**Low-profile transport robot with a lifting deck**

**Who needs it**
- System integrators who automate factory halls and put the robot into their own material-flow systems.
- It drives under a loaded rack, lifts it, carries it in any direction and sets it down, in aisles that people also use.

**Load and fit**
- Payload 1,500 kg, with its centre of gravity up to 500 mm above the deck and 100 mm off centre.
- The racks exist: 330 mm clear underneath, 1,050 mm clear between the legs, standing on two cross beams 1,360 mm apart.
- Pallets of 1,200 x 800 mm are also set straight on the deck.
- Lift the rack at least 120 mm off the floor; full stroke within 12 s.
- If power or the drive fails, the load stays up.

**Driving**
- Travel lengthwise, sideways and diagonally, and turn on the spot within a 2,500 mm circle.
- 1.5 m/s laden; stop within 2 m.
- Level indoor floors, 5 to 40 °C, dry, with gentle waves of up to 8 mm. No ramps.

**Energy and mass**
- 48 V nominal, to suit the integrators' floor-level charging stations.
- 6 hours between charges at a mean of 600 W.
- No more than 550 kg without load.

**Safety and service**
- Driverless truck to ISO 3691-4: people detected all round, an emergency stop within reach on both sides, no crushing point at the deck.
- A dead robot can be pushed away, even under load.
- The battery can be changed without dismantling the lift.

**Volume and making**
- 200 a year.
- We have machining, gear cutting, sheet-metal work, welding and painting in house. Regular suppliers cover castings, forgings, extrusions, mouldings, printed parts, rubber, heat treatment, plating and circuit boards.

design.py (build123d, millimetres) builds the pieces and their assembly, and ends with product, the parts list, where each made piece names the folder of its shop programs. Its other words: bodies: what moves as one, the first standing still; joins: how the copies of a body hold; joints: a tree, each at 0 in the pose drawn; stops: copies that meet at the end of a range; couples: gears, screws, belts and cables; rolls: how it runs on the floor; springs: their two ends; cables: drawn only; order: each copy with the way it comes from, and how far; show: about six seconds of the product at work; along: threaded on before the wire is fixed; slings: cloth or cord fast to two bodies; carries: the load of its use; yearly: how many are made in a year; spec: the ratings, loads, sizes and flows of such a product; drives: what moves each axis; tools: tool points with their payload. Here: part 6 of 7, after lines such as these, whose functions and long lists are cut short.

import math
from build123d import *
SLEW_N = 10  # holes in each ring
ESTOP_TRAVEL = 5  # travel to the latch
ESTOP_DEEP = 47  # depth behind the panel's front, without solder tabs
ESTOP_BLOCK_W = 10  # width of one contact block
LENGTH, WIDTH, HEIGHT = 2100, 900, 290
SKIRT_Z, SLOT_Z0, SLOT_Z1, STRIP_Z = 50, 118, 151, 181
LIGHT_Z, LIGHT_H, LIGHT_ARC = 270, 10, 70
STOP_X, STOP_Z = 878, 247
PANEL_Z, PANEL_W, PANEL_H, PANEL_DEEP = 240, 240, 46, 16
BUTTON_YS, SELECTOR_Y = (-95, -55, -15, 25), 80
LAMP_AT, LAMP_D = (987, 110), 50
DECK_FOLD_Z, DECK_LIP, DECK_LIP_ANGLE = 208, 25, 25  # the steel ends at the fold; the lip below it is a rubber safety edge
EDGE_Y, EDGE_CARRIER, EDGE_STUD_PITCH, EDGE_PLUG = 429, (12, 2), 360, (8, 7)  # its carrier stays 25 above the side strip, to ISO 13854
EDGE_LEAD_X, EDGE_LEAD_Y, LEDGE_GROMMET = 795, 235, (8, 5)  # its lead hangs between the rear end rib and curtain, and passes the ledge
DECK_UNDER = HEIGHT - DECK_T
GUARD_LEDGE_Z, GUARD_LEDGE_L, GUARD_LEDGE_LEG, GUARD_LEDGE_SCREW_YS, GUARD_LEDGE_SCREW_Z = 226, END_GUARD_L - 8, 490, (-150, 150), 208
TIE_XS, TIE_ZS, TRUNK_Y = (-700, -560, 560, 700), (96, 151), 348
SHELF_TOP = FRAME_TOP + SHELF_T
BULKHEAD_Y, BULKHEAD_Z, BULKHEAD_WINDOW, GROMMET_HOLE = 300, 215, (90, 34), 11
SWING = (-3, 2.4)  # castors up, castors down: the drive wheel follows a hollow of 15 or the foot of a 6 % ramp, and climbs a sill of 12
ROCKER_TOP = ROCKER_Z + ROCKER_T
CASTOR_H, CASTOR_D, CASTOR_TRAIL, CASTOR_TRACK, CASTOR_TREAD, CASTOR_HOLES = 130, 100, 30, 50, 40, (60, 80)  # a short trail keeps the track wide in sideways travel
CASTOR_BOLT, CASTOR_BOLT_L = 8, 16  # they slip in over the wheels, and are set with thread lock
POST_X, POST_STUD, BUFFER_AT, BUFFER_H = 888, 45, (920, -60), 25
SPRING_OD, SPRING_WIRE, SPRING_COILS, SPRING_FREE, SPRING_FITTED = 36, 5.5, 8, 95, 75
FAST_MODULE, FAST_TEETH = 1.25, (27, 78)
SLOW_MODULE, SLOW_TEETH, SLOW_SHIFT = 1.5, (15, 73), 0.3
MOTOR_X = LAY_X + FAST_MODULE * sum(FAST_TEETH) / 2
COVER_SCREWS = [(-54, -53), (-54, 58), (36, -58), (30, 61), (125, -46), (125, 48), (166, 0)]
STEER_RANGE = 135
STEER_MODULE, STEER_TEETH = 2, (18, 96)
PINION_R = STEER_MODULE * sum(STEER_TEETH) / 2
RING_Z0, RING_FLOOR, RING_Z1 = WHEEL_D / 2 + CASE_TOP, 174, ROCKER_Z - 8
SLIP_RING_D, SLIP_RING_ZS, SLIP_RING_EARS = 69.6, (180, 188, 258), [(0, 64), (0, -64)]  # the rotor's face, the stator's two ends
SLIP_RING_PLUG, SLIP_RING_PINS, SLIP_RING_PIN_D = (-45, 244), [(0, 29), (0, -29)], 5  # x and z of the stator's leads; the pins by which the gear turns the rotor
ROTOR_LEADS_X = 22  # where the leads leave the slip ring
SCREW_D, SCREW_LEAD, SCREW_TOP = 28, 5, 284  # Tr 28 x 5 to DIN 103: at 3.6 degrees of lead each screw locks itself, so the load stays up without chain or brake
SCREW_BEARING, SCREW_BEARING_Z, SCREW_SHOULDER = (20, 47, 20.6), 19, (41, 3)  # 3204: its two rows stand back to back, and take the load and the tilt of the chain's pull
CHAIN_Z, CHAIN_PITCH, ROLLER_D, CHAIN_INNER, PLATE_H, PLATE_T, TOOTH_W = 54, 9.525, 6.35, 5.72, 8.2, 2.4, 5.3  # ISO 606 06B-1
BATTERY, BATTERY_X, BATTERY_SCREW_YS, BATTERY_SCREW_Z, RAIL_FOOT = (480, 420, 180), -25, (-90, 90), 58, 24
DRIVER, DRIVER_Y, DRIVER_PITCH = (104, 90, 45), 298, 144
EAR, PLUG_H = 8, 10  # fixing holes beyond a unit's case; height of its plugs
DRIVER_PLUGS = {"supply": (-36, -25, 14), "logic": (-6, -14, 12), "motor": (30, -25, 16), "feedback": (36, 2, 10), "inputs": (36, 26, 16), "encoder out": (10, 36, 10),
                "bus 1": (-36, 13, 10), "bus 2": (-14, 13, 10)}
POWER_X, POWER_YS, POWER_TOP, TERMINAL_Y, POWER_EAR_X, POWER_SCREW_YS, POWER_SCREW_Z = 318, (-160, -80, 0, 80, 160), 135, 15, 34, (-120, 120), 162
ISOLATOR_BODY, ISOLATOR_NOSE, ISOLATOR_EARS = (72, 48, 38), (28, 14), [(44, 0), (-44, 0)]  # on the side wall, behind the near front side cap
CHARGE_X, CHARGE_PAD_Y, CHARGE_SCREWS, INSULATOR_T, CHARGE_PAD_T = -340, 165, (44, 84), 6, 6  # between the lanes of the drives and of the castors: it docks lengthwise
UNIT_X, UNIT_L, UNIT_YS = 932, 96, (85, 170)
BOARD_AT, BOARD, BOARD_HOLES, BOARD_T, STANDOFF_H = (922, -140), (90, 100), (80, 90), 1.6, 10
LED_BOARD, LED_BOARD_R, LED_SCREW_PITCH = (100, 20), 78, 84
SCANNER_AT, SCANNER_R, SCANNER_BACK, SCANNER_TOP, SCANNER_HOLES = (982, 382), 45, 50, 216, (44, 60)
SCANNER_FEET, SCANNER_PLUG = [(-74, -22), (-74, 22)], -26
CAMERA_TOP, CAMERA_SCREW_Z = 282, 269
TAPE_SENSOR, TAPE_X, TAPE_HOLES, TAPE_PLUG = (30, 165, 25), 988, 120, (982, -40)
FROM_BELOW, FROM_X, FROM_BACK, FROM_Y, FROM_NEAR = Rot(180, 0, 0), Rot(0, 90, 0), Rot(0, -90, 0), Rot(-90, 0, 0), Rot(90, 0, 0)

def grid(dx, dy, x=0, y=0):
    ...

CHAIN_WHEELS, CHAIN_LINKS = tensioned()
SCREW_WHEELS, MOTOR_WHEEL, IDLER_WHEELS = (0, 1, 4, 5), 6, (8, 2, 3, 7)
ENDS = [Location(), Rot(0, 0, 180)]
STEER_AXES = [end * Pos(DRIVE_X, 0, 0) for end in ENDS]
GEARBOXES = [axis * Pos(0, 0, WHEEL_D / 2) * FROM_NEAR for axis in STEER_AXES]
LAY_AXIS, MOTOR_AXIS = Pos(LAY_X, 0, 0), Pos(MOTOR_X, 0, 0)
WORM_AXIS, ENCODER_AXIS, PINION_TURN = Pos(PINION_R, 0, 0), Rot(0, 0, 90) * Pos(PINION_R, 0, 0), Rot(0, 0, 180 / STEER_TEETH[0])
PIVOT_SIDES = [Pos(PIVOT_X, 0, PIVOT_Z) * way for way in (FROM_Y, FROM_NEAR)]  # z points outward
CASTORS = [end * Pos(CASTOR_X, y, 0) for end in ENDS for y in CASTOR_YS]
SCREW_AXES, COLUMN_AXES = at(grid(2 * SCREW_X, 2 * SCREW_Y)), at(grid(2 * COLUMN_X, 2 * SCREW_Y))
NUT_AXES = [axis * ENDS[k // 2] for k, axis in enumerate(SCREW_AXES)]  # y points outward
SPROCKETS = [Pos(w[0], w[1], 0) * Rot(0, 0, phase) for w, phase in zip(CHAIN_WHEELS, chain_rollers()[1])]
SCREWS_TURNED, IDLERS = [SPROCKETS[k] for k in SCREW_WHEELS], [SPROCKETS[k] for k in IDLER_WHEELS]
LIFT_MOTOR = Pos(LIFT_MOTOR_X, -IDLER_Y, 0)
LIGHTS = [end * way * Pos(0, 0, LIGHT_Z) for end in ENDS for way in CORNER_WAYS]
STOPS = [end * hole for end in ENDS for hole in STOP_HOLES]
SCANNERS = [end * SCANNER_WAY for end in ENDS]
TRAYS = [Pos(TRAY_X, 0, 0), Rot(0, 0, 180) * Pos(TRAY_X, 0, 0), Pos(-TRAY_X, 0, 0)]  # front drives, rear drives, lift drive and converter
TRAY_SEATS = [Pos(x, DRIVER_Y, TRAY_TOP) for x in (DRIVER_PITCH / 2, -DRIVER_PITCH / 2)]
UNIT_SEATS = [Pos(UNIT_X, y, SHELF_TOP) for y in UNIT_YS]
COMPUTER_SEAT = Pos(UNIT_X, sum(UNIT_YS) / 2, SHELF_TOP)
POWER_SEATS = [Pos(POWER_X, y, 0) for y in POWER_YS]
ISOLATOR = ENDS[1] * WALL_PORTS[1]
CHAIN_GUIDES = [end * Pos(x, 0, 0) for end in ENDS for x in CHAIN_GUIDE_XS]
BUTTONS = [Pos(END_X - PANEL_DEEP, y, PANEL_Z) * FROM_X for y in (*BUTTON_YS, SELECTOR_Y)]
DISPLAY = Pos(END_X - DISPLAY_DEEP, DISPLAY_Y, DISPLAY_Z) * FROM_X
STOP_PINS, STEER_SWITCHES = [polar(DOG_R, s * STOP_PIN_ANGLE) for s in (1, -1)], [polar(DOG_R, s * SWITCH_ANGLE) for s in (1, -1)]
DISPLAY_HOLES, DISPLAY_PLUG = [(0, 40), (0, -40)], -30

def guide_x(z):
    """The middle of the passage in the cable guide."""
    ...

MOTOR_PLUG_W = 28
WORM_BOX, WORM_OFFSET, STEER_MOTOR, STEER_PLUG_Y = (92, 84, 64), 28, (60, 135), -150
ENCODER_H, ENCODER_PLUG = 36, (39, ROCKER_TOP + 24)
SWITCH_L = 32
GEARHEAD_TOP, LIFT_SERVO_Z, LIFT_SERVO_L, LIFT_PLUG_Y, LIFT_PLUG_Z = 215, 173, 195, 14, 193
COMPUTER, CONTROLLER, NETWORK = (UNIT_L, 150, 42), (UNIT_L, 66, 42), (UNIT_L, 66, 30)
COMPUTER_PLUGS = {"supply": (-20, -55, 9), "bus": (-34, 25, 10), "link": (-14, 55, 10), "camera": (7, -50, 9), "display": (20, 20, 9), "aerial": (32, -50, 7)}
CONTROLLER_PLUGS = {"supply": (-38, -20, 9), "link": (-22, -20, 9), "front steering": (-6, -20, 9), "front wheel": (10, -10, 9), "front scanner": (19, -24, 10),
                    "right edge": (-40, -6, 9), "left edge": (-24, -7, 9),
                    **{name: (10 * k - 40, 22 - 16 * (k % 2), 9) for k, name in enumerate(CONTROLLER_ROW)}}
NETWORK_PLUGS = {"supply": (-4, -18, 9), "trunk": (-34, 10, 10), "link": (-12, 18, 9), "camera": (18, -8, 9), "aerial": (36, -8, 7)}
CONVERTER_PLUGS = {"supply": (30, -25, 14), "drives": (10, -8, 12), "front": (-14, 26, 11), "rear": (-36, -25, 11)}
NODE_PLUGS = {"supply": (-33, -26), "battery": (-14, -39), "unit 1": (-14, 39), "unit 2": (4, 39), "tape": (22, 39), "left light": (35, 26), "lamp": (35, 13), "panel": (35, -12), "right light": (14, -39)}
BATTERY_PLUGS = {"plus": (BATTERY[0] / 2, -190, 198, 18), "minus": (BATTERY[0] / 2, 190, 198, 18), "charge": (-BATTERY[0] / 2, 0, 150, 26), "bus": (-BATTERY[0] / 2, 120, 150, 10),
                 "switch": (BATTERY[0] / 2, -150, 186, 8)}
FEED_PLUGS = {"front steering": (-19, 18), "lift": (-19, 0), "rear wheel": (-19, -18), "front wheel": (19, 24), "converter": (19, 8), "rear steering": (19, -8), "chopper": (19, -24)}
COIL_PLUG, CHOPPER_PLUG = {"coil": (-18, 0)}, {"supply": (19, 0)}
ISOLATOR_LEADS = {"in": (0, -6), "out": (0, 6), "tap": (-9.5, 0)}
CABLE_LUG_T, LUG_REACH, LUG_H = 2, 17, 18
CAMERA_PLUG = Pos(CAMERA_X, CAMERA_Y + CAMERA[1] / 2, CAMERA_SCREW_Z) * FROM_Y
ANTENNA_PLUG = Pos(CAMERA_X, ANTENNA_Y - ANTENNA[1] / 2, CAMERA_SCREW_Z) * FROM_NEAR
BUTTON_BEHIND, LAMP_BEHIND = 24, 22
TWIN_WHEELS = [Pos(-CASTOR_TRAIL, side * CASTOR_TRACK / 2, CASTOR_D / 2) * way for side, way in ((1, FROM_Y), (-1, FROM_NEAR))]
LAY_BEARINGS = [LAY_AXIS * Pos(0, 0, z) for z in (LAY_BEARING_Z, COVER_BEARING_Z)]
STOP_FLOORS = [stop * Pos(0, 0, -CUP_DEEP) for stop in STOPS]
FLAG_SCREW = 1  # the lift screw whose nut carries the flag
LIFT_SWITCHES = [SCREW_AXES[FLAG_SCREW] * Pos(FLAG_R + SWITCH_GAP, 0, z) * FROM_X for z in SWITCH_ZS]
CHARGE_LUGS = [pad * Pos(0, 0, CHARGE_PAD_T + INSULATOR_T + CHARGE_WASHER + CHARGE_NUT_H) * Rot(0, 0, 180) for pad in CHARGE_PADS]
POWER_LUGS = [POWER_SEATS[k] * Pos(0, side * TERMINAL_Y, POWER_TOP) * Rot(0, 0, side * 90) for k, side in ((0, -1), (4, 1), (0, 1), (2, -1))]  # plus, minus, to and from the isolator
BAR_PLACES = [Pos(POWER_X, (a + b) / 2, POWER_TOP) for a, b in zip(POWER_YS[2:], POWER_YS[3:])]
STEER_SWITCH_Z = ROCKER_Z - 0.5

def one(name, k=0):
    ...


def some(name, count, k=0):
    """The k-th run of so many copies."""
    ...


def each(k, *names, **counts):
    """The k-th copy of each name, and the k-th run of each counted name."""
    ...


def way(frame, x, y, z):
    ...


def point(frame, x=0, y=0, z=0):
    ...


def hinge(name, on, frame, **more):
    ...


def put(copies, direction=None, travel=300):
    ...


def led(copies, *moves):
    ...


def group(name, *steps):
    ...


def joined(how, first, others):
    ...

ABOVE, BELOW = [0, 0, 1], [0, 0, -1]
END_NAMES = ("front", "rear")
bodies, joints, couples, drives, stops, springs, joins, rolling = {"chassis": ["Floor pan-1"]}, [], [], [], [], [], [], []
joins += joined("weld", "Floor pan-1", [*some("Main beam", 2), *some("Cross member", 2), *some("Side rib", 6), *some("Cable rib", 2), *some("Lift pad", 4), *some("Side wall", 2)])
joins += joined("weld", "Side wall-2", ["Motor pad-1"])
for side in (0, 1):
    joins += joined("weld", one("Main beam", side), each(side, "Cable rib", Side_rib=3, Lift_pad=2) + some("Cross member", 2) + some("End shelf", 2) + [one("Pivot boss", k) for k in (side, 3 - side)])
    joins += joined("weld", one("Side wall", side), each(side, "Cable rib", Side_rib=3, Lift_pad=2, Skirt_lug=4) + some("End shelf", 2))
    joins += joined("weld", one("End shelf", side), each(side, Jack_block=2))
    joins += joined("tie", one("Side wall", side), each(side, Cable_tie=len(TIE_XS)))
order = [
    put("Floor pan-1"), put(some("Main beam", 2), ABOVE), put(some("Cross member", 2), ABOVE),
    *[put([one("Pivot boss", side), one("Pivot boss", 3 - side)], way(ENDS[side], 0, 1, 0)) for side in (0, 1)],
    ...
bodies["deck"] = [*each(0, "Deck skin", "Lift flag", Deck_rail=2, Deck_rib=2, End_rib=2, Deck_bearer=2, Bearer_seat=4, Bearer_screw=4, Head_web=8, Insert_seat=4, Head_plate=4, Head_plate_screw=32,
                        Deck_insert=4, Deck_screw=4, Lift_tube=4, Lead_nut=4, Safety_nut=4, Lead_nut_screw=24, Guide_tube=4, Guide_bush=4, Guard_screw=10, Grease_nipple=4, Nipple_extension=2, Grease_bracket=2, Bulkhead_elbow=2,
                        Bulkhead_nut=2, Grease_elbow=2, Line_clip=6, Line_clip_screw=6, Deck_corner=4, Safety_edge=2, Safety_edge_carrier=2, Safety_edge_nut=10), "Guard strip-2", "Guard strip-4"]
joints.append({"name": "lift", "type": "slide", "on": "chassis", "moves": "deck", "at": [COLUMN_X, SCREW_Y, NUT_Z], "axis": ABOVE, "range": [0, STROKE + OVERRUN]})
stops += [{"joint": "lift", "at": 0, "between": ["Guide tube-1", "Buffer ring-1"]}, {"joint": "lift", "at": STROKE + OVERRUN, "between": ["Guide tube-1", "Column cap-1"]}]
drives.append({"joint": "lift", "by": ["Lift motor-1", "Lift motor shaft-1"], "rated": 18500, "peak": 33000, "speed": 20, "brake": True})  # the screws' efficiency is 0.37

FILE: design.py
for k, (axis, turned) in enumerate(zip(SCREW_AXES, SCREWS_TURNED)):
    screw, idler, side, near, outward = f"lift screw {k + 1}", f"idler {k + 1}", k // 2, k % 2 == 0, way(NUT_AXES[k], 0, 1, 0)
    bodies[screw] = each(k, "Lead screw", "Screw key", "Screw sprocket", "Screw circlip", "Screw shim", "Screw bearing inner ring")
    bodies[idler] = each(k, "Idler sprocket")
    joints += [hinge(screw, "chassis", axis * Pos(0, 0, SCREW_BEARING_Z + SCREW_BEARING[2] / 2)), hinge(idler, "chassis", IDLERS[k] * Pos(0, 0, CHAIN_Z))]
    couples.append({"follows": screw, "drive": "lift", "ratio": -360 / SCREW_LEAD, "between": each(k, "Lead screw", "Lead nut"), "unit": True})
    couples.append({"follows": idler, "drive": screw, "between": each(k, "Idler sprocket", "Screw sprocket"), "belt": "Lift chain-1", "crossed": CHAIN_WHEELS[IDLER_WHEELS[k]][3] < 0})
    joins += [[*each(k, "Lead screw", "Screw bearing inner ring"), "press"], [*each(k, "Guide tube", "Guide bush"), "press"], [*each(k, "Column foot", "Buffer ring"), "glue"]]
    order += [
        # The bearing slides into its housing; its inner ring is backed from below while the screw is pressed in
        group(f"screw housing {k + 1}", put(each(k, "Screw housing")), put(each(k, "Screw bearing outer ring", "Screw bearing inner ring"), ABOVE, 40), put(each(k, "Housing circlip"), ABOVE, 30)),
        put(f"@screw housing {k + 1}", ABOVE), put(each(k, Screw_housing_screw=4), ABOVE),
        *[group(f"nipple {side + 1}", put(each(side, "Grease bracket")), led(each(side, "Bulkhead elbow"), way(NUT_AXES[k], 0, -12, 0), [0, 0, -40]), put(each(side, "Bulkhead nut"), outward, 30),
                put(one("Grease nipple", k + 1), outward, 30))] * near,
        group(screw, put(each(k, "Lead screw", "Lead nut")), put(one("Nipple extension" if near else "Grease elbow", side), outward, 40),
              *[put(one("Grease nipple", k), outward, 40)] * near, put(each(k, "Safety nut"), ABOVE), put(each(k, "Lift tube"), ABOVE),
              *[put("Lift flag-1", BELOW, 120)] * (k == FLAG_SCREW), *[put(f"@nipple {side + 1}", BELOW, 120)] * near,
              put(each(k, Lead_nut_screw=6), BELOW, 120), put(each(k, "Screw key"), way(turned, 1, 0, 0), 60), put(each(k, "Screw sprocket"), BELOW, 80), put(each(k, "Screw shim"), BELOW, 40)),
        put("@" + screw, ABOVE), put(each(k, "Screw circlip"), BELOW, 30),
        group(f"column {k + 1}", put(each(k, "Column foot")), put(each(k, "Guide column"), ABOVE, 60), put(one("Column screw", 2 * k), BELOW, 40)),
        put(f"@column {k + 1}", ABOVE), put(each(k, Column_foot_screw=4), ABOVE), put(each(k, "Buffer ring"), ABOVE),
        group(f"guide {k + 1}", put(each(k, "Guide tube")), put(each(k, "Guide bush"), BELOW, 50)),
        put(f"@guide {k + 1}", ABOVE), put(each(k, "Column cap"), ABOVE, 40), put(one("Column screw", 2 * k + 1), ABOVE, 40),
        put(each(k, "Idler spacer"), ABOVE), put(each(k, "Idler race", "Idler sprocket"), ABOVE), put(each(k, "Idler bolt"), BELOW, 70), put(each(k, "Idler nut"), ABOVE),
    ]
bodies["lift motor"] = each(0, "Lift motor shaft", "Lift motor key", "Motor sprocket", "Sprocket set screw", "Sprocket circlip")
joints.append(hinge("lift motor", "chassis", LIFT_MOTOR * Pos(0, 0, CHAIN_Z)))
couples.append({"follows": "lift motor", "drive": "lift screw 4", "between": ["Motor sprocket-1", "Screw sprocket-4"], "belt": "Lift chain-1", "crossed": True})
order += [
    put(some("Chain guide", len(CHAIN_GUIDES)), ABOVE), put(some("Chain guide screw", 2 * len(CHAIN_GUIDES)), ABOVE),
    group("lift drive", put(each(0, "Lift motor", "Lift motor shaft")), put("Motor bracket-1", BELOW, 120), put(some("Lift motor screw", 4), BELOW, 60),
          put("Lift motor key-1", way(SPROCKETS[MOTOR_WHEEL], 1, 0, 0)), put("Motor sprocket-1", BELOW, 50), put("Sprocket circlip-1", BELOW, 30),
          led("Sprocket set screw-1", way(SPROCKETS[MOTOR_WHEEL], 0, 12, 0), [0, 0, -3], way(SPROCKETS[MOTOR_WHEEL], 0, 300, 0))),
    put("@lift drive", ABOVE), put(some("Motor bracket bolt", 2), [0, -1, 0], 120), led(some("Motor bracket nut", 2), [0, 18, 0], [0, 0, 200]),
    {"put": ["Lift chain-1"], "in_place": "threaded"},
    group("lift switches", put("Switch bracket-1"), put(some("Lift limit switch", 2), [1, 0, 0], 80),
          *[put(some("Lift switch nut", 4)[k::2], [1 - 2 * k, 0, 0], 80) for k in (0, 1)]),
    put("@lift switches", ABOVE), put(some("Switch bracket screw", 2), [0, 1, 0], 220),
]

# ---------------------------------------------------------------- the running gear of each end
for e, (end, axis, box) in enumerate(zip(ENDS, STEER_AXES, GEARBOXES)):
    rocker, steering, wheel, lay, rotor, worm, encoder = (f"{END_NAMES[e]} {name}" for name in ("rocker", "steering", "wheel", "lay shaft", "wheel rotor", "steering pinion", "encoder"))
    outward, inward, radial = way(box, 0, 0, 1), way(box, 0, 0, -1), way(box, 1, 0, 0)
    bodies[rocker] = each(e, "Rocker plate", "Castor beam", "Limiter post", "Post nut", "Rocker buffer", "Slewing hub", "Slewing bearing inner ring", "Steering motor", "Steering encoder", "Slip ring",
                          Slip_ring_screw=2, Rocker_rib=2, Rocker_cheek=2, Rocker_stop_screw=2, Pivot_bush=2, Castor_plate=2, Castor_bolt=8, Inner_ring_screw=SLEW_N, Steering_stop_pin=2, Steering_limit_switch=2,
                          Steering_switch_nut=2, Steering_motor_screw=4, Encoder_screw=3)
    bodies[steering] = each(e, "Steering gear", "Steering dog", "Slewing bearing outer ring", "Gear housing", "Gear cover", "Main bearing outer ring", "Tail bearing outer ring", "Shaft seal",
                            "Vent plug", "Drain plug", "Motor gasket", "Wheel motor", "Cable guide", "Slip ring rotor", Cable_guide_screw=2, Outer_ring_screw=SLEW_N,
                            Gear_cover_screw=len(COVER_SCREWS), Cover_dowel=2, Housing_dowel=2, Housing_bolt=4, Lay_bearing_outer_ring=2, Motor_screw=4)
    bodies[wheel] = each(e, "Wheel shaft", "Output key", "Output gear", "Gear circlip", "Wheel key", "Drive wheel hub", "Drive wheel tyre", "Wheel washer", "Wheel bolt",
                         "Main bearing inner ring", "Tail bearing inner ring")
    bodies[lay] = each(e, "Lay shaft", "Lay key", "Lay gear", "Lay shim", Lay_bearing_inner_ring=2)
    bodies[rotor] = each(e, "Wheel motor rotor", "Motor key", "Motor pinion", "Motor set screw")
    bodies[worm] = each(e, "Steering motor shaft", "Steering key", "Steering pinion", "Steering set screw")
    bodies[encoder] = each(e, "Steering encoder shaft", "Encoder pinion", "Encoder set screw")
    # Nothing holds a rocker but the floor, which it follows with its drive wheel and two castors
    joints += [hinge(rocker, "chassis", end * PIVOT_SIDES[0], range=list(SWING), holds_by="load"), hinge(steering, rocker, axis * Pos(0, 0, RING_FLOOR), range=[-STEER_RANGE, STEER_RANGE]),
               hinge(wheel, steering, box), hinge(lay, steering, box * LAY_BEARINGS[0]), hinge(rotor, steering, box * MOTOR_AXIS),
               hinge(worm, rocker, axis * WORM_AXIS * Pos(0, 0, ROCKER_TOP)), hinge(encoder, rocker, axis * ENCODER_AXIS * Pos(0, 0, ROCKER_TOP))]
    stops += [{"joint": rocker, "at": angle, "between": [one("Rocker stop screw", 2 * e), one("Main beam", e)]} for angle in SWING]
    springs.append({"copy": one("Rocker spring", e), "from": ["chassis", point(end, POST_X, 0, SHELF_TOP)], "to": [rocker, point(end, POST_X, 0, SHELF_TOP + SPRING_FITTED)]})
    couples += [{"follows": lay, "drive": wheel, "ratio": -SLOW_TEETH[1] / SLOW_TEETH[0], "between": each(e, "Lay shaft", "Output gear")},
                {"follows": rotor, "drive": lay, "ratio": -FAST_TEETH[1] / FAST_TEETH[0], "between": each(e, "Motor pinion", "Lay gear")},
                {"follows": worm, "drive": steering, "ratio": -STEER_TEETH[1] / STEER_TEETH[0], "between": each(e, "Steering pinion", "Steering gear")},
                {"follows": encoder, "drive": steering, "ratio": -STEER_TEETH[1] / STEER_TEETH[0], "between": each(e, "Encoder pinion", "Steering gear")}]
    drives += [{"joint": wheel, "by": each(e, "Wheel motor", "Wheel motor rotor"), "rated": 43, "peak": 120, "speed": 1218, "brake": True},
               {"joint": steering, "by": each(e, "Steering motor", "Steering motor shaft"), "rated": 100, "peak": 200, "speed": 55}]
    rolling.append([wheel, one("Drive wheel tyre", e)])
    for c in (2 * e, 2 * e + 1):
        swivel = f"castor {c + 1}"
        bodies[swivel] = each(c, "Castor fork")
        joints.append(hinge(swivel, rocker, CASTORS[c] * Pos(0, 0, CASTOR_H - 15)))
        for w, place in enumerate(TWIN_WHEELS, 2 * c):
            bodies[f"castor wheel {w + 1}"] = each(w, "Castor wheel")
            joints.append(hinge(f"castor wheel {w + 1}", swivel, CASTORS[c] * place))
            rolling.append([f"castor wheel {w + 1}", one("Castor wheel", w)])
        joins += joined("weld", one("Rocker cheek", c), each(e, "Rocker plate", "Castor beam", Rocker_rib=2)) + joined("press", one("Rocker cheek", c), each(c, "Pivot bush"))
    joins += joined("press", one("Rocker plate", e), each(e, Steering_stop_pin=2)) + joined("press", one("Steering gear", e), each(e, "Steering dog"))
    joins += joined("weld", one("Rocker plate", e), each(e, Rocker_rib=2)) + joined("press", one("Gear housing", e), each(e, "Main bearing outer ring", "Shaft seal", Cover_dowel=2, Housing_dowel=2))
    joins += joined("press", one("Wheel shaft", e), each(e, "Output gear", "Main bearing inner ring", "Tail bearing inner ring"))
    joins += joined("press", one("Lay shaft", e), each(e, "Lay gear", Lay_bearing_inner_ring=2))
    order += [
        # Each ball bearing is pressed onto its shaft by the inner ring, and its outer ring slides into housing or cover; the roller bearing's inner ring slides into its rollers
        group(f"{wheel} shaft", put(each(e, "Wheel shaft")), put(each(e, "Output key"), radial, 40), put(each(e, "Output gear"), outward, 80), put(each(e, "Gear circlip"), outward, 60),
              put(each(e, "Main bearing inner ring"), inward, 100), put(each(e, "Tail bearing outer ring", "Tail bearing inner ring"), outward, 40)),
        group(lay, put(each(e, "Lay shaft")), put(each(e, "Lay key"), radial, 40), put(each(e, "Lay gear"), outward, 60), put(each(e, "Lay shim"), outward, 40),
              *[put(each(2 * e + k, "Lay bearing outer ring", "Lay bearing inner ring"), side, 40) for k, side in enumerate((inward, outward))]),
        group(f"{wheel} gears", put(f"@{wheel} shaft"), put("@" + lay, radial, 80)),
        group(f"{wheel} cover", put(each(e, "Gear cover")), put(each(e, "Vent plug", "Drain plug"), outward, 40)),
        group(f"{wheel} motor", put(each(e, "Wheel motor", "Wheel motor rotor")), put(each(e, "Motor key"), radial, 60), put(each(e, "Motor pinion"), outward, 60), put(each(e, "Motor set screw"), ABOVE, 80)),
        group(f"{steering} gear", put(each(e, "Steering gear")), put(each(e, "Cable guide"), BELOW, 30), put(each(e, Cable_guide_screw=2), BELOW, 30)),
        group(steering, put(each(e, "Gear housing")), put(each(e, "Main bearing outer ring"), outward, 80), put(each(e, Cover_dowel=2), outward, 40), put(each(e, Housing_dowel=2), ABOVE, 40),
              put(f"@{wheel} gears", outward, 160), put(each(e, "Shaft seal"), inward, 90), put(f"@{wheel} cover", outward, 50),
              put(each(e, Gear_cover_screw=len(COVER_SCREWS)), outward, 60), put(each(e, "Motor gasket"), inward, 120), put(f"@{wheel} motor", inward, 150), put(each(e, Motor_screw=4), inward, 220),
              led(each(e, "Wheel key"), way(box, 10, 0, 0), [0, 0, 120]), put(each(e, "Drive wheel hub", "Drive wheel tyre"), inward, 160), put(each(e, "Wheel washer"), inward, 120),
              put(each(e, "Wheel bolt"), inward, 140), put(f"@{steering} gear", ABOVE, 50), put(each(e, Housing_bolt=4), ABOVE, 60), put(each(e, "Steering dog"), ABOVE, 40),
              put(each(e, "Slewing bearing outer ring", "Slewing bearing inner ring"), ABOVE, 50), put(each(e, Outer_ring_screw=SLEW_N), ABOVE, 60), put(each(e, "Slewing hub"), ABOVE, 40)),
        group(rocker, put(each(e, "Rocker plate")), put(each(e, Rocker_rib=2), BELOW, 50),
              *[put(one("Rocker cheek", 2 * e + s), way(end, 0, 1 - 2 * s, 0), 60) for s in (0, 1)], put(each(e, "Castor beam"), BELOW, 90),
              *[put(one("Pivot bush", 2 * e + s), way(end, 0, 1 - 2 * s, 0), 170) for s in (0, 1)], put(each(e, Steering_stop_pin=2), ABOVE, 40),
              put(each(e, "Steering motor", "Steering motor shaft"), ABOVE, 80), put(each(e, Steering_motor_screw=4), BELOW, 150),
              led(each(e, "Steering key"), way(axis * PINION_TURN, 10, 0, 0), [0, 0, -150]), put(each(e, "Steering pinion"), BELOW, 150),
              led(each(e, "Steering set screw"), way(axis * PINION_TURN, 0, 25, 0), [0, 0, -150]),
              put(each(e, "Steering encoder", "Steering encoder shaft"), ABOVE, 120), put(each(e, Encoder_screw=3), BELOW, 150), put(each(e, "Encoder pinion"), BELOW, 150),
              led(each(e, "Encoder set screw"), way(axis * ENCODER_AXIS * PINION_TURN, 0, 25, 0), [0, 0, -150]),
              put("@" + steering, BELOW, 160), put(each(e, Inner_ring_screw=SLEW_N), ABOVE, 120), put(each(e, Steering_limit_switch=2), ABOVE, 100), put(each(e, Steering_switch_nut=2), ABOVE, 100),
              put(each(e, "Slip ring", "Slip ring rotor"), ABOVE, 130), put(each(e, Slip_ring_screw=2), ABOVE, 100),
              *[put(each(c, "Castor plate", "Castor fork", Castor_wheel=2), BELOW, 160) for c in (2 * e, 2 * e + 1)], put(each(e, "Rocker buffer"), ABOVE, 160),
              *[led(one("Castor bolt", 8 * e + n), [0, 0, -CASTOR_BOLT_L - 1], way(end, 2 * x, 0, 0), [0, 0, -130]) for n, (x, _) in enumerate(2 * grid(*CASTOR_HOLES))]),
        put("@" + rocker, BELOW),
        *[led(one("Pivot shim", 2 * e + s), way(end, -25, 0, 0), [0, 0, 260]) for s in (0, 1)],
        *[led(one("Pivot pin", 2 * e + s), way(end, 0, 55 - 110 * s, 0), way(end, -25, 0, 0), [0, 0, 260]) for s in (0, 1)],
        *[put(some("Pivot screw", 2, 2 * e + s), way(end, 0, 1 - 2 * s, 0), 240) for s in (0, 1)],
        *[led(one("Rocker stop screw", 2 * e + s), way(end, 0, 30 - 60 * s, 0), [0, 0, 260]) for s in (0, 1)],
        led(each(e, "Rocker spring"), [0, 0, 2], way(end, 15, 0, 0), [0, 0, 130]), put(each(e, "Limiter post"), ABOVE, 200), put(each(e, "Post nut"), BELOW, 140),
        put(each(e, Jack_screw=2), ABOVE, 150), put(each(e, Jack_nut=2), ABOVE, 100), put(each(e, "Guard ledge"), ABOVE, 120), led(each(e, Ledge_screw=2), way(end, -20, 0, 0), [0, 0, -220]),
    ]

# ---------------------------------------------------------------- supply and drivers
joins += [[*each(k, "Charge pad", "Charge stud"), "solder"] for k in (0, 1)]
joins += [[*each(k, "Terminal screw", "Terminal boot"), "press"] for k in range(len(POWER_LUGS))]
joins += [link for k in range(len(BAR_PLACES)) for link in joined("press", one("Bus bar cover", k), each(k, Bus_bar_screw=2))]
order += [
    put(some("Charge insulator", 2), BELOW, 60), put(some("Insulator screw", 8), BELOW, 60),
    *[step for k in (0, 1) for step in (group(f"charge pad {k + 1}", put(each(k, "Charge pad")), put(each(k, "Charge stud"), BELOW, 60)), put(f"@charge pad {k + 1}", BELOW, 60))],
    put(some("Charge washer", 2), ABOVE), put(some("Charge nut", 4)[::2], ABOVE), put(some("Charge cable lug", 2), ABOVE), put(some("Charge nut", 4)[1::2], ABOVE),
    group("power", put("Power tray-1"), put(each(0, "Main fuse", "Brake chopper", "Distribution block", Contactor=2), ABOVE, 120), put(some("Power unit screw", 10), ABOVE, 120),
          put(some("Bus bar", 2), ABOVE, 60), put(some("Bus bar screw", 4), ABOVE, 60), put(some("Battery cable lug", 4), ABOVE, 60), put(some("Terminal screw", 4), ABOVE, 60),
          put(some("Bus bar cover", 2) + some("Terminal boot", 4), ABOVE, 60)),
    put("Isolator switch-1", way(ISOLATOR, 0, 0, 1), 120), put(some("Isolator screw", 2), way(ISOLATOR, 0, 0, 1), 120),
    put("@power", ABOVE), *[led(screw, [-30, 0, 0], [0, 0, 200]) for screw in some("Power tray screw", 2)],
    group("battery", put("Battery-1"), *[step for k in (0, 1) for step in (put(each(k, "Battery rail"), way(ENDS[k], 1, 0, 0), 40), put(each(k, Battery_screw=2), way(ENDS[k], 1, 0, 0), 50))]),
    put("@battery", ABOVE), put(some("Battery rail screw", 4), ABOVE),
]
for k, units in enumerate((each(0, "Wheel servo driver", "Steering servo driver"), each(1, "Wheel servo driver", "Steering servo driver"), each(0, "Lift servo driver", "Converter"))):
    order += [group(f"tray {k + 1}", put(each(k, "Drive tray")), put(units, ABOVE, 130), put(each(k, Driver_screw=4), ABOVE, 130)), put(f"@tray {k + 1}", ABOVE), put(each(k, Drive_tray_screw=2), ABOVE)]

# ---------------------------------------------------------------- end housings and side covers; the shells' lugs and the side caps' nuts are TIG welded from inside
for e, (end, shell) in enumerate(zip(ENDS, ("Front shell-1", "Rear shell-1"))):
    name, ahead, behind, aside = END_NAMES[e], way(end, 1, 0, 0), way(end, -1, 0, 0), way(end, 0, 1, 0)
    lugs, lug_screws, filler = some("Shell lug", 9, e), some("Shell screw", 6, e), some("Filler lug", 2) * (e == 0)
    joins += joined("weld", shell, lugs[:7] + each(e, "Shell stay") + filler) + joined("weld", one("Scanner hatch", e), lugs[7:]) + joined("glue", shell, each(e, Light_lens=2))
    joins += joined("glue", one("Lid", e), each(e, "Camera window")) + joined("weld", one("Side skirt", e), each(e, Side_cap_nut=2))
    order += [
        group(f"{name} tape sensor", put(each(e, "Slot wall")), put(each(e, "Tape sensor"), BELOW, 40), led(each(e, Tape_sensor_screw=2), [0, 0, 20], way(end, 50, 0, 0))),
        put(f"@{name} tape sensor", ahead, 120), put(each(e, Slot_wall_screw=2), ABOVE, 130),
        put(each(e, "Shelf grommet"), ABOVE, 130), put(each(e, Bulkhead_grommet=2), ahead, 230), put(each(e, Lid_post=2), ABOVE, 140), put(each(e, Lid_post_screw=2), BELOW, 180),
        group(f"{name} shell", put(shell), put(lugs[:3], BELOW, 80), put(lugs[3:7], ABOVE, 130), put(each(e, "Shell stay"), behind), *[put(lug, ABOVE, 20) for lug in filler],
              put(each(e, "Slot floor"), behind), put(each(e, Slot_floor_screw=3), BELOW, 80)),
        put(f"@{name} shell", ahead), put(lug_screws[:4], ABOVE, 130), put(each(e, "Stay screw"), ahead, 120),
    ]
    for k in (2 * e, 2 * e + 1):
        out, behind_panel = way(STOPS[k], 0, 0, 1), way(STOPS[k], 0, 0, -1)
        bodies[f"stop button {k + 1}"] = each(k, "Emergency stop head")
        joints.append({**hinge(f"stop button {k + 1}", "chassis", STOPS[k] * FROM_BELOW, range=[0, ESTOP_TRAVEL], holds_by=each(k, "Emergency stop head", "Emergency stop button")), "type": "slide"})
        order += [group(f"stop {k + 1}", put(each(k, "Stop cup")), put(each(k, "Emergency stop button", "Emergency stop head"), out, 80), put(each(k, "Emergency stop nut"), behind_panel, 40),
                        put(each(k, "Emergency stop contacts"), behind_panel, 40)),
                  put(f"@stop {k + 1}", out, 120), led(each(k, "Stop cup nut"), way(STOPS[k], 0, 0, -95), way(end, 35, 0, 0), [0, 0, 100])]
    order += [
        group(f"{name} scanner", put(each(e, "Safety scanner")), put(each(e, Scanner_shim=4), ABOVE, 40), put(each(e, "Scanner bracket"), ABOVE, 70), put(each(e, Scanner_screw=4), ABOVE, 40)),
        put(f"@{name} scanner", ABOVE, 200), put(each(e, Scanner_bracket_screw=2), ABOVE, 130),
        group(f"{name} hatch", put(each(e, "Scanner hatch")), put(lugs[7:], ABOVE, 90)), put(f"@{name} hatch", way(SCANNERS[e], 1, 0, 0), 140), put(lug_screws[4:], ABOVE, 130),
        put(["Navigation computer-1"] if e == 0 else each(0, "Safety controller", "Network unit"), ABOVE, 130), put(each(e, Unit_screw=4), ABOVE, 130),
        put(each(e, Standoff=4), ABOVE, 130), put(each(e, "Node board"), ABOVE, 130), put(each(e, Board_screw=4), ABOVE, 130),
    ]
    for k in (2 * e, 2 * e + 1):
        order += [group(f"light {k + 1}", put(each(k, "Light lens")), put(each(k, "Light board"), way(LIGHTS[k], -1, 0, 0), 30), put(each(k, Light_board_screw=2), way(LIGHTS[k], -1, 0, 0), 40)),
                  led(f"@light {k + 1}", way(LIGHTS[k], -10, 0, 0), [0, 0, 60])]
    if e == 0:
        order += [
            group("buttons", put("Button bezel-1"), put(each(0, "Halt button", "Start button", "Mode selector", Push_button=2), ahead, 70), put(some("Button nut", 5), behind, 50)),
            led("@buttons", [-6, 0, 0], [0, 0, 130]),
            group("display", put("Display bezel-1"), put("Display-1", ahead, 50), put(some("Display screw", 2), behind, 50)), put("@display", ABOVE, 150), put(some("Bezel screw", 4), ABOVE, 130),
            put("Filler strip-1", ABOVE, 50), put(some("Filler screw", 2), ABOVE, 30),
        ]
    order += [
        group(f"{name} camera", put(each(e, "Camera bracket")), put(each(e, "Camera", "Antenna"), ahead, 50), put(each(e, Camera_screw=2, Antenna_screw=2), behind, 50)),
        put(f"@{name} camera", ABOVE, 130), put(each(e, Camera_bracket_screw=2), ABOVE, 130),
        group(f"{name} lid", put(each(e, "Lid")), put(each(e, "Camera window"), BELOW, 40), put(each(e, "Top lamp"), ABOVE, 40), put(each(e, "Lamp nut"), BELOW, 40)),
        put(f"@{name} lid", ABOVE, 50), put(each(e, Lid_bolt=2, Lid_screw=2), ABOVE, 40),
        group(f"skirt {e + 1}", put(each(e, "Side skirt")), put(each(e, Side_cap_nut=2), way(end, 0, -1, 0), 90), put(each(e, Side_cap=2), aside, 30)),
    ]
for e, end in enumerate(ENDS):
    order += [put(f"@skirt {e + 1}", way(end, 0, 1, 0), 100), put(each(e, Skirt_screw=4), BELOW, 80)]

# ---------------------------------------------------------------- the deck: a MAG welded frame under a screwed skin
for side in (0, 1):
    joins += joined("weld", one("Deck rail", side), some("Deck rib", 2) + some("End rib", 2) + each(side, Head_plate=2, Head_web=4, Bearer_seat=2))
joins += [link for k in range(4) for name in ("Head plate", "Insert seat") for link in joined("weld", one(name, k), each(k, Head_web=2))]
joins += joined("glue", "Deck skin-1", some("Deck insert", 4)) + joined("weld", "Deck skin-1", some("Deck corner", 4))
END_GUARDS = ["Front end guard-1", "Rear end guard-1"]
for e, above in enumerate(("End rib-1", "Deck skin-1")):
    joins += joined("glue", END_GUARDS[e], [one("Guard ledge", e), above])  # self-adhesive hook and loop tape, which lets go for service and also closes the four corners
order += [
    {"put": some("Cable tie", 2 * len(TIE_XS)), "in_place": "tied"}, put(some("Ledge grommet", 2), ABOVE, 100), put(END_GUARDS, ABOVE, 130),
    group("deck frame", put(some("Deck rail", 2)), put(some("Deck rib", 2) + some("End rib", 2), ABOVE, 60), put(some("Head plate", 4), BELOW, 30), put(some("Head web", 8), ABOVE, 90),
          put(some("Insert seat", 4) + some("Bearer seat", 4), ABOVE, 60), put(some("Line clip", 6), BELOW, 30), put(some("Line clip screw", 6), BELOW, 30)),
    put("@deck frame", ABOVE, 130), put(some("Head plate screw", 32), ABOVE, 130), put(some("Deck bearer", 2), ABOVE, 60), put(some("Bearer screw", 4), ABOVE, 70),
]
for e, aside in enumerate(way(end, 0, 1, 0) for end in ENDS):
    order += [put(each(e, "Side strip"), aside, 80), put(each(e, "Gap guard"), aside, 100), put(one("Guard strip", 2 * e), ABOVE, 130), put(each(e, Strip_screw=5), ABOVE, 130),
              put(one("Guard strip", 2 * e + 1), aside, 100), put(each(e, Guard_screw=5), aside, 100)]
order += [
    group("deck skin", put("Deck skin-1"), *[put([one("Deck corner", k), one("Deck corner", 3 - k)], way(ENDS[k], 1, 0, 0), 30) for k in (0, 1)], put(some("Deck insert", 4), BELOW, 130),
          *[step for e, end in enumerate(ENDS) for step in (put(each(e, "Safety edge", "Safety edge carrier"), BELOW, 40), led(each(e, Safety_edge_nut=5), [0, 0, 15], way(end, 0, -60, 0), [0, 0, -80]))]),
    put("@deck skin", ABOVE, 140), put(some("Deck screw", 4), ABOVE, 30),
]

# ================================================================ cables
CABLE_BEND = 3.6  # in diameters


def via(frame, *points, body="chassis"):
    return [(body, (frame * Pos(*p)).position) for p in points]


def cable(d, colour, *stretches):
    """Straight runs between the corners of its stretches, each corner rounded."""
    route = [corner for stretch in stretches for corner in stretch]
    ways = [(b - a).normalized() for (_, a), (_, b) in zip(route, route[1:])]
    through = [(*route[0], ways[0])]
    for (body, corner), come, go in zip(route[1:], ways, ways[1:]):
        lead = CABLE_BEND * d * math.tan(math.radians(come.get_angle(go) / 2))
        through += [(body, corner - come * lead, come), (body, corner + go * lead, go)]
    through.append((*route[-1], ways[-1]))
    return {"d": d, "finish": f"{colour} rubber", "through": [[body, [round(v, 2) for v in p], [round(v, 4) for v in w]] for body, p, w in through]}


def socket(frame, height, plugs):
    """For the plugs on top of a unit: the stretch from a plug up to the level z, or down to it."""
    def stretch(name, z, down=False, aside=0):
        x, y = plugs[name][:2]
        body, mouth = via(frame, (x, y + aside, height))[0]
        return [(body, mouth), (body, Vector(mouth.X, mouth.Y, z))][::-1 if down else 1]
    return stretch


def trunk(end, side, lane, x, outward=True):
    """Along a side bay in one of seven lanes, and up through the bulkhead to x in the end housing."""
    rise, y = 770 + 7 * lane, side * (266 + 11 * lane)
    return via(end, (rise, side * TRUNK_Y, lane_z(lane)), (rise, y, BULKHEAD_Z), (x, y, BULKHEAD_Z))[::1 if outward else -1]


def lane_z(lane):
    return 146 - 7.5 * lane


FRONT, REAR = ENDS
WHEEL_DRIVERS, STEER_DRIVERS = ([socket(tray * seat, DRIVER[2] + PLUG_H, DRIVER_PLUGS) for tray in TRAYS[:2]] for seat in TRAY_SEATS)
LIFT_DRIVER, CONVERTER = (socket(TRAYS[2] * seat, DRIVER[2] + PLUG_H, plugs) for seat, plugs in zip(TRAY_SEATS, (DRIVER_PLUGS, CONVERTER_PLUGS)))
NAVIGATION = socket(COMPUTER_SEAT, COMPUTER[2] + PLUG_H, COMPUTER_PLUGS)
SAFETY, ETHERNET = socket(REAR * UNIT_SEATS[1], CONTROLLER[2] + PLUG_H, CONTROLLER_PLUGS), socket(REAR * UNIT_SEATS[0], NETWORK[2] + PLUG_H, NETWORK_PLUGS)
NODES = [socket(end * Pos(*BOARD_AT, SHELF_TOP + STANDOFF_H), BOARD_T, NODE_PLUGS) for end in ENDS]
CHOPPER, *CONTACTORS, FEEDS = (socket(seat, POWER_TOP, plugs) for seat, plugs in zip(POWER_SEATS[1:], (CHOPPER_PLUG, COIL_PLUG, COIL_PLUG, FEED_PLUGS)))


def from_battery(name, reach, aside=0):
    x, y, z, _ = BATTERY_PLUGS[name]
    return via(Pos(BATTERY_X, y + aside, z), *[(x + math.copysign(out, x), 0, 0) for out in (PLUG_H, reach)])


def from_stop(k, terminal, reach):
    return via(STOP_FLOORS[k], *[(terminal * ESTOP_BLOCK_W / 2, 0, -ESTOP_DEEP - out) for out in (0, reach)])


def from_scanner(e, z):
    return via(SCANNERS[e], (SCANNER_PLUG, 0, SCANNER_TOP + PLUG_H), (SCANNER_PLUG, 0, z))


def from_plug(frame, reach):
    return via(frame, (0, 0, PLUG_H), (0, 0, reach))


def from_button(k, level, reach, aside=0):
    return via(BUTTONS[k], (level, aside, -BUTTON_BEHIND), (level, aside, -BUTTON_BEHIND - reach))


def from_isolator(name, reach, z):
    mouth, (body, corner) = via(ISOLATOR, *[(*ISOLATOR_LEADS[name], -out) for out in (ISOLATOR_NOSE[1], reach)])
    return [mouth, (body, corner), (body, Vector(corner.X, corner.Y, z))]


def to_controller(lane, name):
    """From the bay of the rear drivers up to a plug of the safety controller."""
    x, level = UNIT_X + CONTROLLER_PLUGS[name][0], 260
    top = trunk(REAR, 1, lane, x)
    return top + [(body, Vector(p.X, p.Y, level)) for body, p in top[-1:]] + SAFETY(name, level, True)


def across_rear(lane, name, level):
    """From the other bay, over the rear node board to the safety controller."""
    x = UNIT_X + CONTROLLER_PLUGS[name][0]
    return trunk(REAR, -1, lane, x) + via(REAR, (x, -235, level)) + SAFETY(name, level, True)


def from_safety_edge(side, level):
    """Over the curtain's hem, and through a hairpin that opens as the deck rises, to the ledge and under the trunk cables through the bulkhead."""
    x, top, low = EDGE_LEAD_X, DECK_UNDER - 3.5, GUARD_LEDGE_Z + 17
    return (via(REAR, (x, side * EDGE_Y, DECK_FOLD_Z + EDGE_PLUG[1]), (x, side * EDGE_Y, top), (x, side * 120, top), body="deck")
            + via(REAR, (x, side * 120, low), (x, side * EDGE_LEAD_Y, low), (x, side * EDGE_LEAD_Y, level), (x + 25, side * 282, level), (860, side * 282, level)))


def from_encoder_out(driver, side, lane):
    """From a driver, over its neighbours and down into a lane towards the rear."""
    y, level, x = side * (DRIVER_Y + DRIVER_PLUGS["encoder out"][1]), 191 - 7 * lane, 350 - 10 * lane
    return driver("encoder out", level) + via(REAR, (x, y, level), (x + 25, y, lane_z(lane)), (430, y, lane_z(lane)), (490, side * TRUNK_Y, lane_z(lane)))


# Rails
#   48 V battery, 100 Ah, 125 A fuse: 25 mm2 through fuse, key isolator and two contactors in series to the distribution block; charged at 40 A through the floor pads
#   48 V drives, behind the contactors: one fused way and a two-core cable to each driver and to the brake chopper; 6 mm2 and 40 A for wheels, lift and chopper, 2.5 mm2 and 16 A for steering
#   24 V logic, 10 A, ahead of the contactors: the converter, fed from the isolator's 8 A tap, supplies the two node boards by 1.5 mm2, and these the units of their end;
#     by 0.75 mm2 it supplies the five drivers' logic, encoders and brake outputs (3.3 A), which so stay alive through every stop
#   3.3 V, 0.1 A: made on each node board
#   the mode selector's off position opens the battery's own switch, by a two-core cable
# Loads and inputs
#   wheel motor (25 A, 75 A peak for 2 s) with its 24 V brake: wheel driver, 4 x 4 + 2 x 0.5 mm2 on each side of the slip ring; its encoder: the driver's feedback plug, through the slip ring too
#   steering motor (10 A, 30 A peak) with its encoder: steering driver, one hybrid cable; absolute safety encoder and two limit switches: that driver's feedback and inputs
#   lift motor (30 A, 55 A peak) with its 24 V brake: lift driver, 4 x 6 + 2 x 0.5 mm2; its encoder and two limit switches: that driver's feedback and inputs
#   CAN and both channels of safe stop and safe torque off: one cable from the safety controller through the five drivers to the computer
#   the four safety encoders of wheels and steering: each driver's encoder output, by a cable of its own to the safety controller, which holds the robot to 1.5 m/s and chooses the scanners' fields by speed and heading
#   both scanners: two-channel inputs of the safety controller; the motors brake wheels and lift to rest along a monitored ramp of 1 m/s2, into the battery or the chopper, and the contactors stay shut
#   four stop buttons, two in series at each end: two-channel inputs of the safety controller; after the same ramp it takes the torque off and drops the contactors (24 V, 0.5 A each).
#     The wheel brakes close at rest, or if the supply fails: they then give 0.7 m/s2 at full load, which the castors bear sideways too
#   both safety edges: 8.2 kilohm inputs of the safety controller; if one is pressed while the deck comes down, the lift stops within 2 mm and rises again
#   reset button, brake release button and mode selector: one contact each to the safety controller, the other to the front node board; while the release is held, the wheel brakes lift
#     with the torque off; with no supply at all, the jack screws lift the drive wheels
#   lights, top lamp, tape sensor, the other buttons, battery's management board: node board of their end, which speaks CAN to computer or safety controller
#   cameras, antennas, display: computer at the front, network unit at the rear; one Ethernet cable joins the two ends. There is no fan
cables = [
    *[cable(11, colour, from_battery(name, POWER_X - BATTERY_X - BATTERY[0] / 2), via(lug, (LUG_REACH, 0, LUG_H))) for name, colour, lug in zip(("plus", "minus"), ("red", "black"), POWER_LUGS)],
    *[cable(11, "red", from_isolator(name, reach, z), via(lug, (LUG_REACH, 0, z - POWER_TOP), (LUG_REACH, 0, LUG_H))) for (name, reach, z), lug in zip((("in", 74, 229), ("out", 87, 215)), POWER_LUGS[2:])],
    *[cable(9, colour, from_battery("charge", BATTERY_X - BATTERY[0] / 2 - CHARGE_X + LUG_REACH, side * 6), via(lug, (LUG_REACH, 0, 100), (LUG_REACH, 0, LUG_H)))
      for side, colour, lug in zip((1, -1), ("red", "black"), CHARGE_LUGS)],
    cable(9, "orange", FEEDS("front wheel", 192), via(FRONT, (337, 251, 192), (250, 251, 185)), WHEEL_DRIVERS[0]("supply", 180, True)),
    cable(7, "orange", FEEDS("front steering", 217), STEER_DRIVERS[0]("supply", 217, True)),
    cable(9, "orange", FEEDS("rear wheel", 217), WHEEL_DRIVERS[1]("supply", 217, True)),
    cable(7, "orange", FEEDS("rear steering", 217), via(FRONT, (330, 40, 217), (-57, -195, 217)), STEER_DRIVERS[1]("supply", 217, True)),
    cable(9, "orange", FEEDS("lift", 228), via(FRONT, (-100, 170, 228)), LIFT_DRIVER("supply", 228, True)),
    cable(9, "orange", FEEDS("chopper", 175), CHOPPER("supply", 175, True)),
    cable(4, "black", FEEDS("converter", 241), CONVERTER("supply", 241, True, 3)),
    cable(4, "red", from_isolator("tap", 50, 241), CONVERTER("supply", 241, True, -3)),
    cable(4, "grey", CONVERTER("drives", 152, aside=3), LIFT_DRIVER("logic", 152, True, 3)),
    cable(4, "grey", LIFT_DRIVER("logic", 152, aside=-3), STEER_DRIVERS[0]("logic", 152, True, 3)),
    cable(4, "grey", CONVERTER("drives", 235, aside=-3), STEER_DRIVERS[1]("logic", 235, True, -3)),
    *[cable(4, "grey", steer("logic", 152, aside=aside), wheel("logic", 152, True, 3)) for steer, wheel, aside in zip(STEER_DRIVERS, WHEEL_DRIVERS, (-3, 3))],
    cable(7, "grey", CONVERTER("front", 178), via(FRONT, (-170, TRUNK_Y, 178), (-110, TRUNK_Y, lane_z(0))), trunk(FRONT, 1, 0, 854), via(FRONT, (854, -90, BULKHEAD_Z)), NODES[0]("supply", 232, True)),
    cable(7, "grey", CONVERTER("rear", 175), via(FRONT, (-320, 322, 165), (-352, 322, lane_z(1)), (-430, 322, lane_z(1)), (-500, TRUNK_Y, lane_z(1))), trunk(REAR, -1, 1, 884), NODES[1]("supply", 232, True)),
    cable(5, "violet", from_battery("bus", 55), via(FRONT, (-320, 200, 190), (-345, 270, 190), (-345, 305, lane_z(2)), (-430, 305, lane_z(2)), (-500, TRUNK_Y, lane_z(2))), trunk(REAR, -1, 2, 896), NODES[1]("battery", 245, True)),
    cable(6, "violet", WHEEL_DRIVERS[1]("bus 2", 172), via(REAR, (300, 345, 174), (345, TRUNK_Y, lane_z(0))), to_controller(0, "drives")),
    cable(6, "violet", STEER_DRIVERS[1]("bus 1", 228), via(FRONT, (-160, 100, 228)), LIFT_DRIVER("bus 1", 218, True)),
    *[cable(6, "violet", before("bus 2", 170), after("bus 1", 170, True)) for before, after in ((LIFT_DRIVER, STEER_DRIVERS[0]), *zip(STEER_DRIVERS, WHEEL_DRIVERS))],
    cable(6, "violet", WHEEL_DRIVERS[0]("bus 2", 172), via(FRONT, (310, 338, 172), (345, 338, lane_z(1)), (440, TRUNK_Y, lane_z(1))), trunk(FRONT, 1, 1, 880), NAVIGATION("bus", 268, True)),
    cable(6, "green", NAVIGATION("link", 270), trunk(FRONT, 1, 2, 895, False), via(FRONT, (-200, TRUNK_Y, lane_z(2)), (-300, TRUNK_Y, lane_z(0))), trunk(REAR, -1, 0, 856), via(REAR, (856, 40, BULKHEAD_Z + 14)), ETHERNET("trunk", 258, True)),
    cable(6, "yellow", from_scanner(0, 262), trunk(FRONT, 1, 3, 880, False), across_rear(3, "front scanner", 277)),
    cable(6, "yellow", from_scanner(1, 262), SAFETY("rear scanner", 262, True)),
    cable(5, "yellow", from_stop(0, 1, 25), trunk(FRONT, -1, 1, 883, False), to_controller(1, "front stops")),
    cable(5, "yellow", from_stop(3, 1, 40), SAFETY("rear stops", 260, True)),
    *[cable(5, "yellow", from_stop(2 * e, -1, 20), via(end, (857, -300, STOP_Z), (857, 300, STOP_Z)), from_stop(2 * e + 1, -1, 20)[::-1]) for e, end in enumerate(ENDS)],
    *[cable(4, "grey", coil("coil", 190), via(FRONT, (338 + 6 * k, 45 * k - 5, 190), (338 + 6 * k, -250, 190), (330 + 12 * k, -TRUNK_Y, lane_z(2 + k))), to_controller(2 + k, f"contactor {k + 1}")) for k, coil in enumerate(CONTACTORS)],
    cable(5, "green", from_encoder_out(WHEEL_DRIVERS[0], -1, 4), across_rear(4, "front wheel", 262)),
    cable(5, "green", from_encoder_out(STEER_DRIVERS[0], -1, 5), across_rear(5, "front steering", 262)),
    cable(5, "green", from_encoder_out(STEER_DRIVERS[1], 1, 4), to_controller(4, "rear steering")),
    cable(5, "green", from_encoder_out(WHEEL_DRIVERS[1], 1, 5), to_controller(5, "rear wheel")),
    cable(5, "yellow", from_button(2, -5, 22, -6), via(FRONT, (992, -70, 210), (992, -215, 210)), trunk(FRONT, -1, 6, 915, False), to_controller(6, "panel")),
    cable(4, "yellow", from_safety_edge(1, 205.5), via(REAR, (860, 200, 205.5), (866, 190, 235)), SAFETY("right edge", 272, True)),
    cable(4, "yellow", from_safety_edge(-1, 205.5), via(REAR, (860, 110, 205.5), (868, 146, 240)), SAFETY("left edge", 272, True)),
    cable(5, "green", SAFETY("link", 256), ETHERNET("link", 256, True)),
    cable(5, "grey", NODES[0]("unit 1", 256), via(FRONT, (920, 30, 256)), NAVIGATION("supply", 256, True)),
    cable(5, "grey", NODES[1]("unit 1", 272), via(REAR, (918, 30, 272)), SAFETY("supply", 272, True)),
    cable(5, "grey", NODES[1]("unit 2", 246), ETHERNET("supply", 246, True)),
    *[cable(4, "green", from_plug(end * CAMERA_PLUG, 28), unit("camera", CAMERA_SCREW_Z, True)) for end, unit in zip(ENDS, (NAVIGATION, ETHERNET))],
    *[cable(3, "black", from_plug(end * ANTENNA_PLUG, 24), via(end, (965, -65, CAMERA_SCREW_Z), (965, 40, 250)), unit("aerial", 250, True)) for end, unit in zip(ENDS, (NAVIGATION, ETHERNET))],
    cable(4, "black", via(DISPLAY, (DISPLAY_PLUG, 0, -6), (DISPLAY_PLUG, 0, -32)), NAVIGATION("display", 262, True)),
    cable(5, "black", NODES[0]("panel", 236), via(FRONT, (966, BUTTON_YS[0], 236)), from_button(0, 4, 10)[:1]),
    *[cable(3, "black", from_button(k, -4 * (-1) ** k, 13), from_button(k + 1, -4 * (-1) ** k, 13)[::-1]) for k in range(4)],
    cable(3, "black", from_battery("switch", 45), via(FRONT, (303, -225, 195), (306, -TRUNK_Y, 180), (345, -TRUNK_Y, lane_z(0))), trunk(FRONT, -1, 0, 870),
          via(FRONT, (900, -212, 222), (985, -205, 222), (985, SELECTOR_Y - 30, 222), (988, SELECTOR_Y, PANEL_Z + 4)), from_button(4, -4, 10)[:1]),
    cable(11, "orange", via(LIFT_MOTOR * Pos(-40 - LIFT_SERVO_L, LIFT_PLUG_Y, LIFT_PLUG_Z), (-PLUG_H, 0, 0), (-50, 0, 0)), via(FRONT, (-45, -210, 262)), LIFT_DRIVER("motor", 256, True)),
    cable(6, "green", via(LIFT_MOTOR * Pos(-40 - LIFT_SERVO_L, -LIFT_PLUG_Y, LIFT_PLUG_Z), (-PLUG_H, 0, 0), (-40, 0, 0)), via(FRONT, (-30, -270, 268)), LIFT_DRIVER("feedback", 268, True)),
    *[cable(4, "grey", via(switch, (0, 0, SWITCH_L), (0, 0, SWITCH_L + 43 + 8 * k)), via(FRONT, (-450 + 8 * k, 300 + 8 * k, 196)), LIFT_DRIVER("inputs", 196, True, 8 * k - 4)) for k, switch in enumerate(LIFT_SWITCHES)],
]
for e, (end, axis, wheel_driver, steer_driver, node) in enumerate(zip(ENDS, STEER_AXES, WHEEL_DRIVERS, STEER_DRIVERS, NODES)):
    rocker, steering = f"{END_NAMES[e]} rocker", f"{END_NAMES[e]} steering"
    for d, colour, name, y, lane, low, across in ((10, "orange", "motor", 85, 4, 131, -6), (6, "green", "feedback", 64, -7, 120, 7)):
        plug_x, z = SLIP_RING_PLUG
        cables += [cable(d, colour, via(axis, (MOTOR_X - MOTOR_PLUG_W / 2, y, 130), (guide_x(low), y, 130), (guide_x(low), lane, low), (ROTOR_LEADS_X, lane, SLIP_RING_ZS[0]), body=steering)),
                   cable(d, colour, via(axis, (plug_x, across, z), (-105 + across * 2, across, z), body=rocker), via(end, (482 + across * 2, 190, 240), (440 + across, 285 + across * 2, 210)), wheel_driver(name, 210, True))]
    motor_x = PINION_R - WORM_OFFSET - STEER_MOTOR[0] / 2 - PLUG_H
    cables += [
        cable(9, "orange", via(axis, (motor_x, STEER_PLUG_Y, ROCKER_TOP + WORM_BOX[2] / 2), (-60, STEER_PLUG_Y, ROCKER_TOP + WORM_BOX[2] / 2), body=rocker),
              via(end, (450, STEER_PLUG_Y, 238), (450, 160, 238), (400, 258, 238)), steer_driver("motor", 238, True)),
        cable(6, "violet", via(axis * ENCODER_AXIS, (0, ENCODER_PLUG[0], ENCODER_PLUG[1]), (0, ENCODER_PLUG[0] + 40, ENCODER_PLUG[1]), body=rocker), via(end, (505, 230, 226), (460, 306, 222)), steer_driver("feedback", 222, True)),
        *[cable(4, "grey", via(axis, (x, y, STEER_SWITCH_Z + SWITCH_L), (x, y, 248 + 12 * k), (x + 10 * k, 90, 248 + 8 * k), body=rocker), via(end, (528 + 10 * k, 200, 246), (500 + 8 * k, 300 + 7 * k, 232)), steer_driver("inputs", 232, True, 8 * k - 4))
          for k, (x, y) in enumerate(STEER_SWITCHES)],
        cable(5, "violet", via(end, (*TAPE_PLUG, SKIRT_Z + PLUG_H), (*TAPE_PLUG, 226)), node("tape", 226, True)),
        cable(4, "grey", node("left light", 280), via(end, (954, 300, 280)), via(LIGHTS[2 * e + 1], (30, 0, 0), (LED_BOARD_R - BOARD_T, 0, 0))),
        cable(4, "grey", node("right light", LIGHT_Z), via(LIGHTS[2 * e], (30, 0, 0), (LED_BOARD_R - BOARD_T, 0, 0))),
        cable(3, "grey", node("lamp", 252), via(end, (984, -60, 252), (*LAMP_AT, 252), (*LAMP_AT, HEIGHT - LAMP_BEHIND))),
    ]
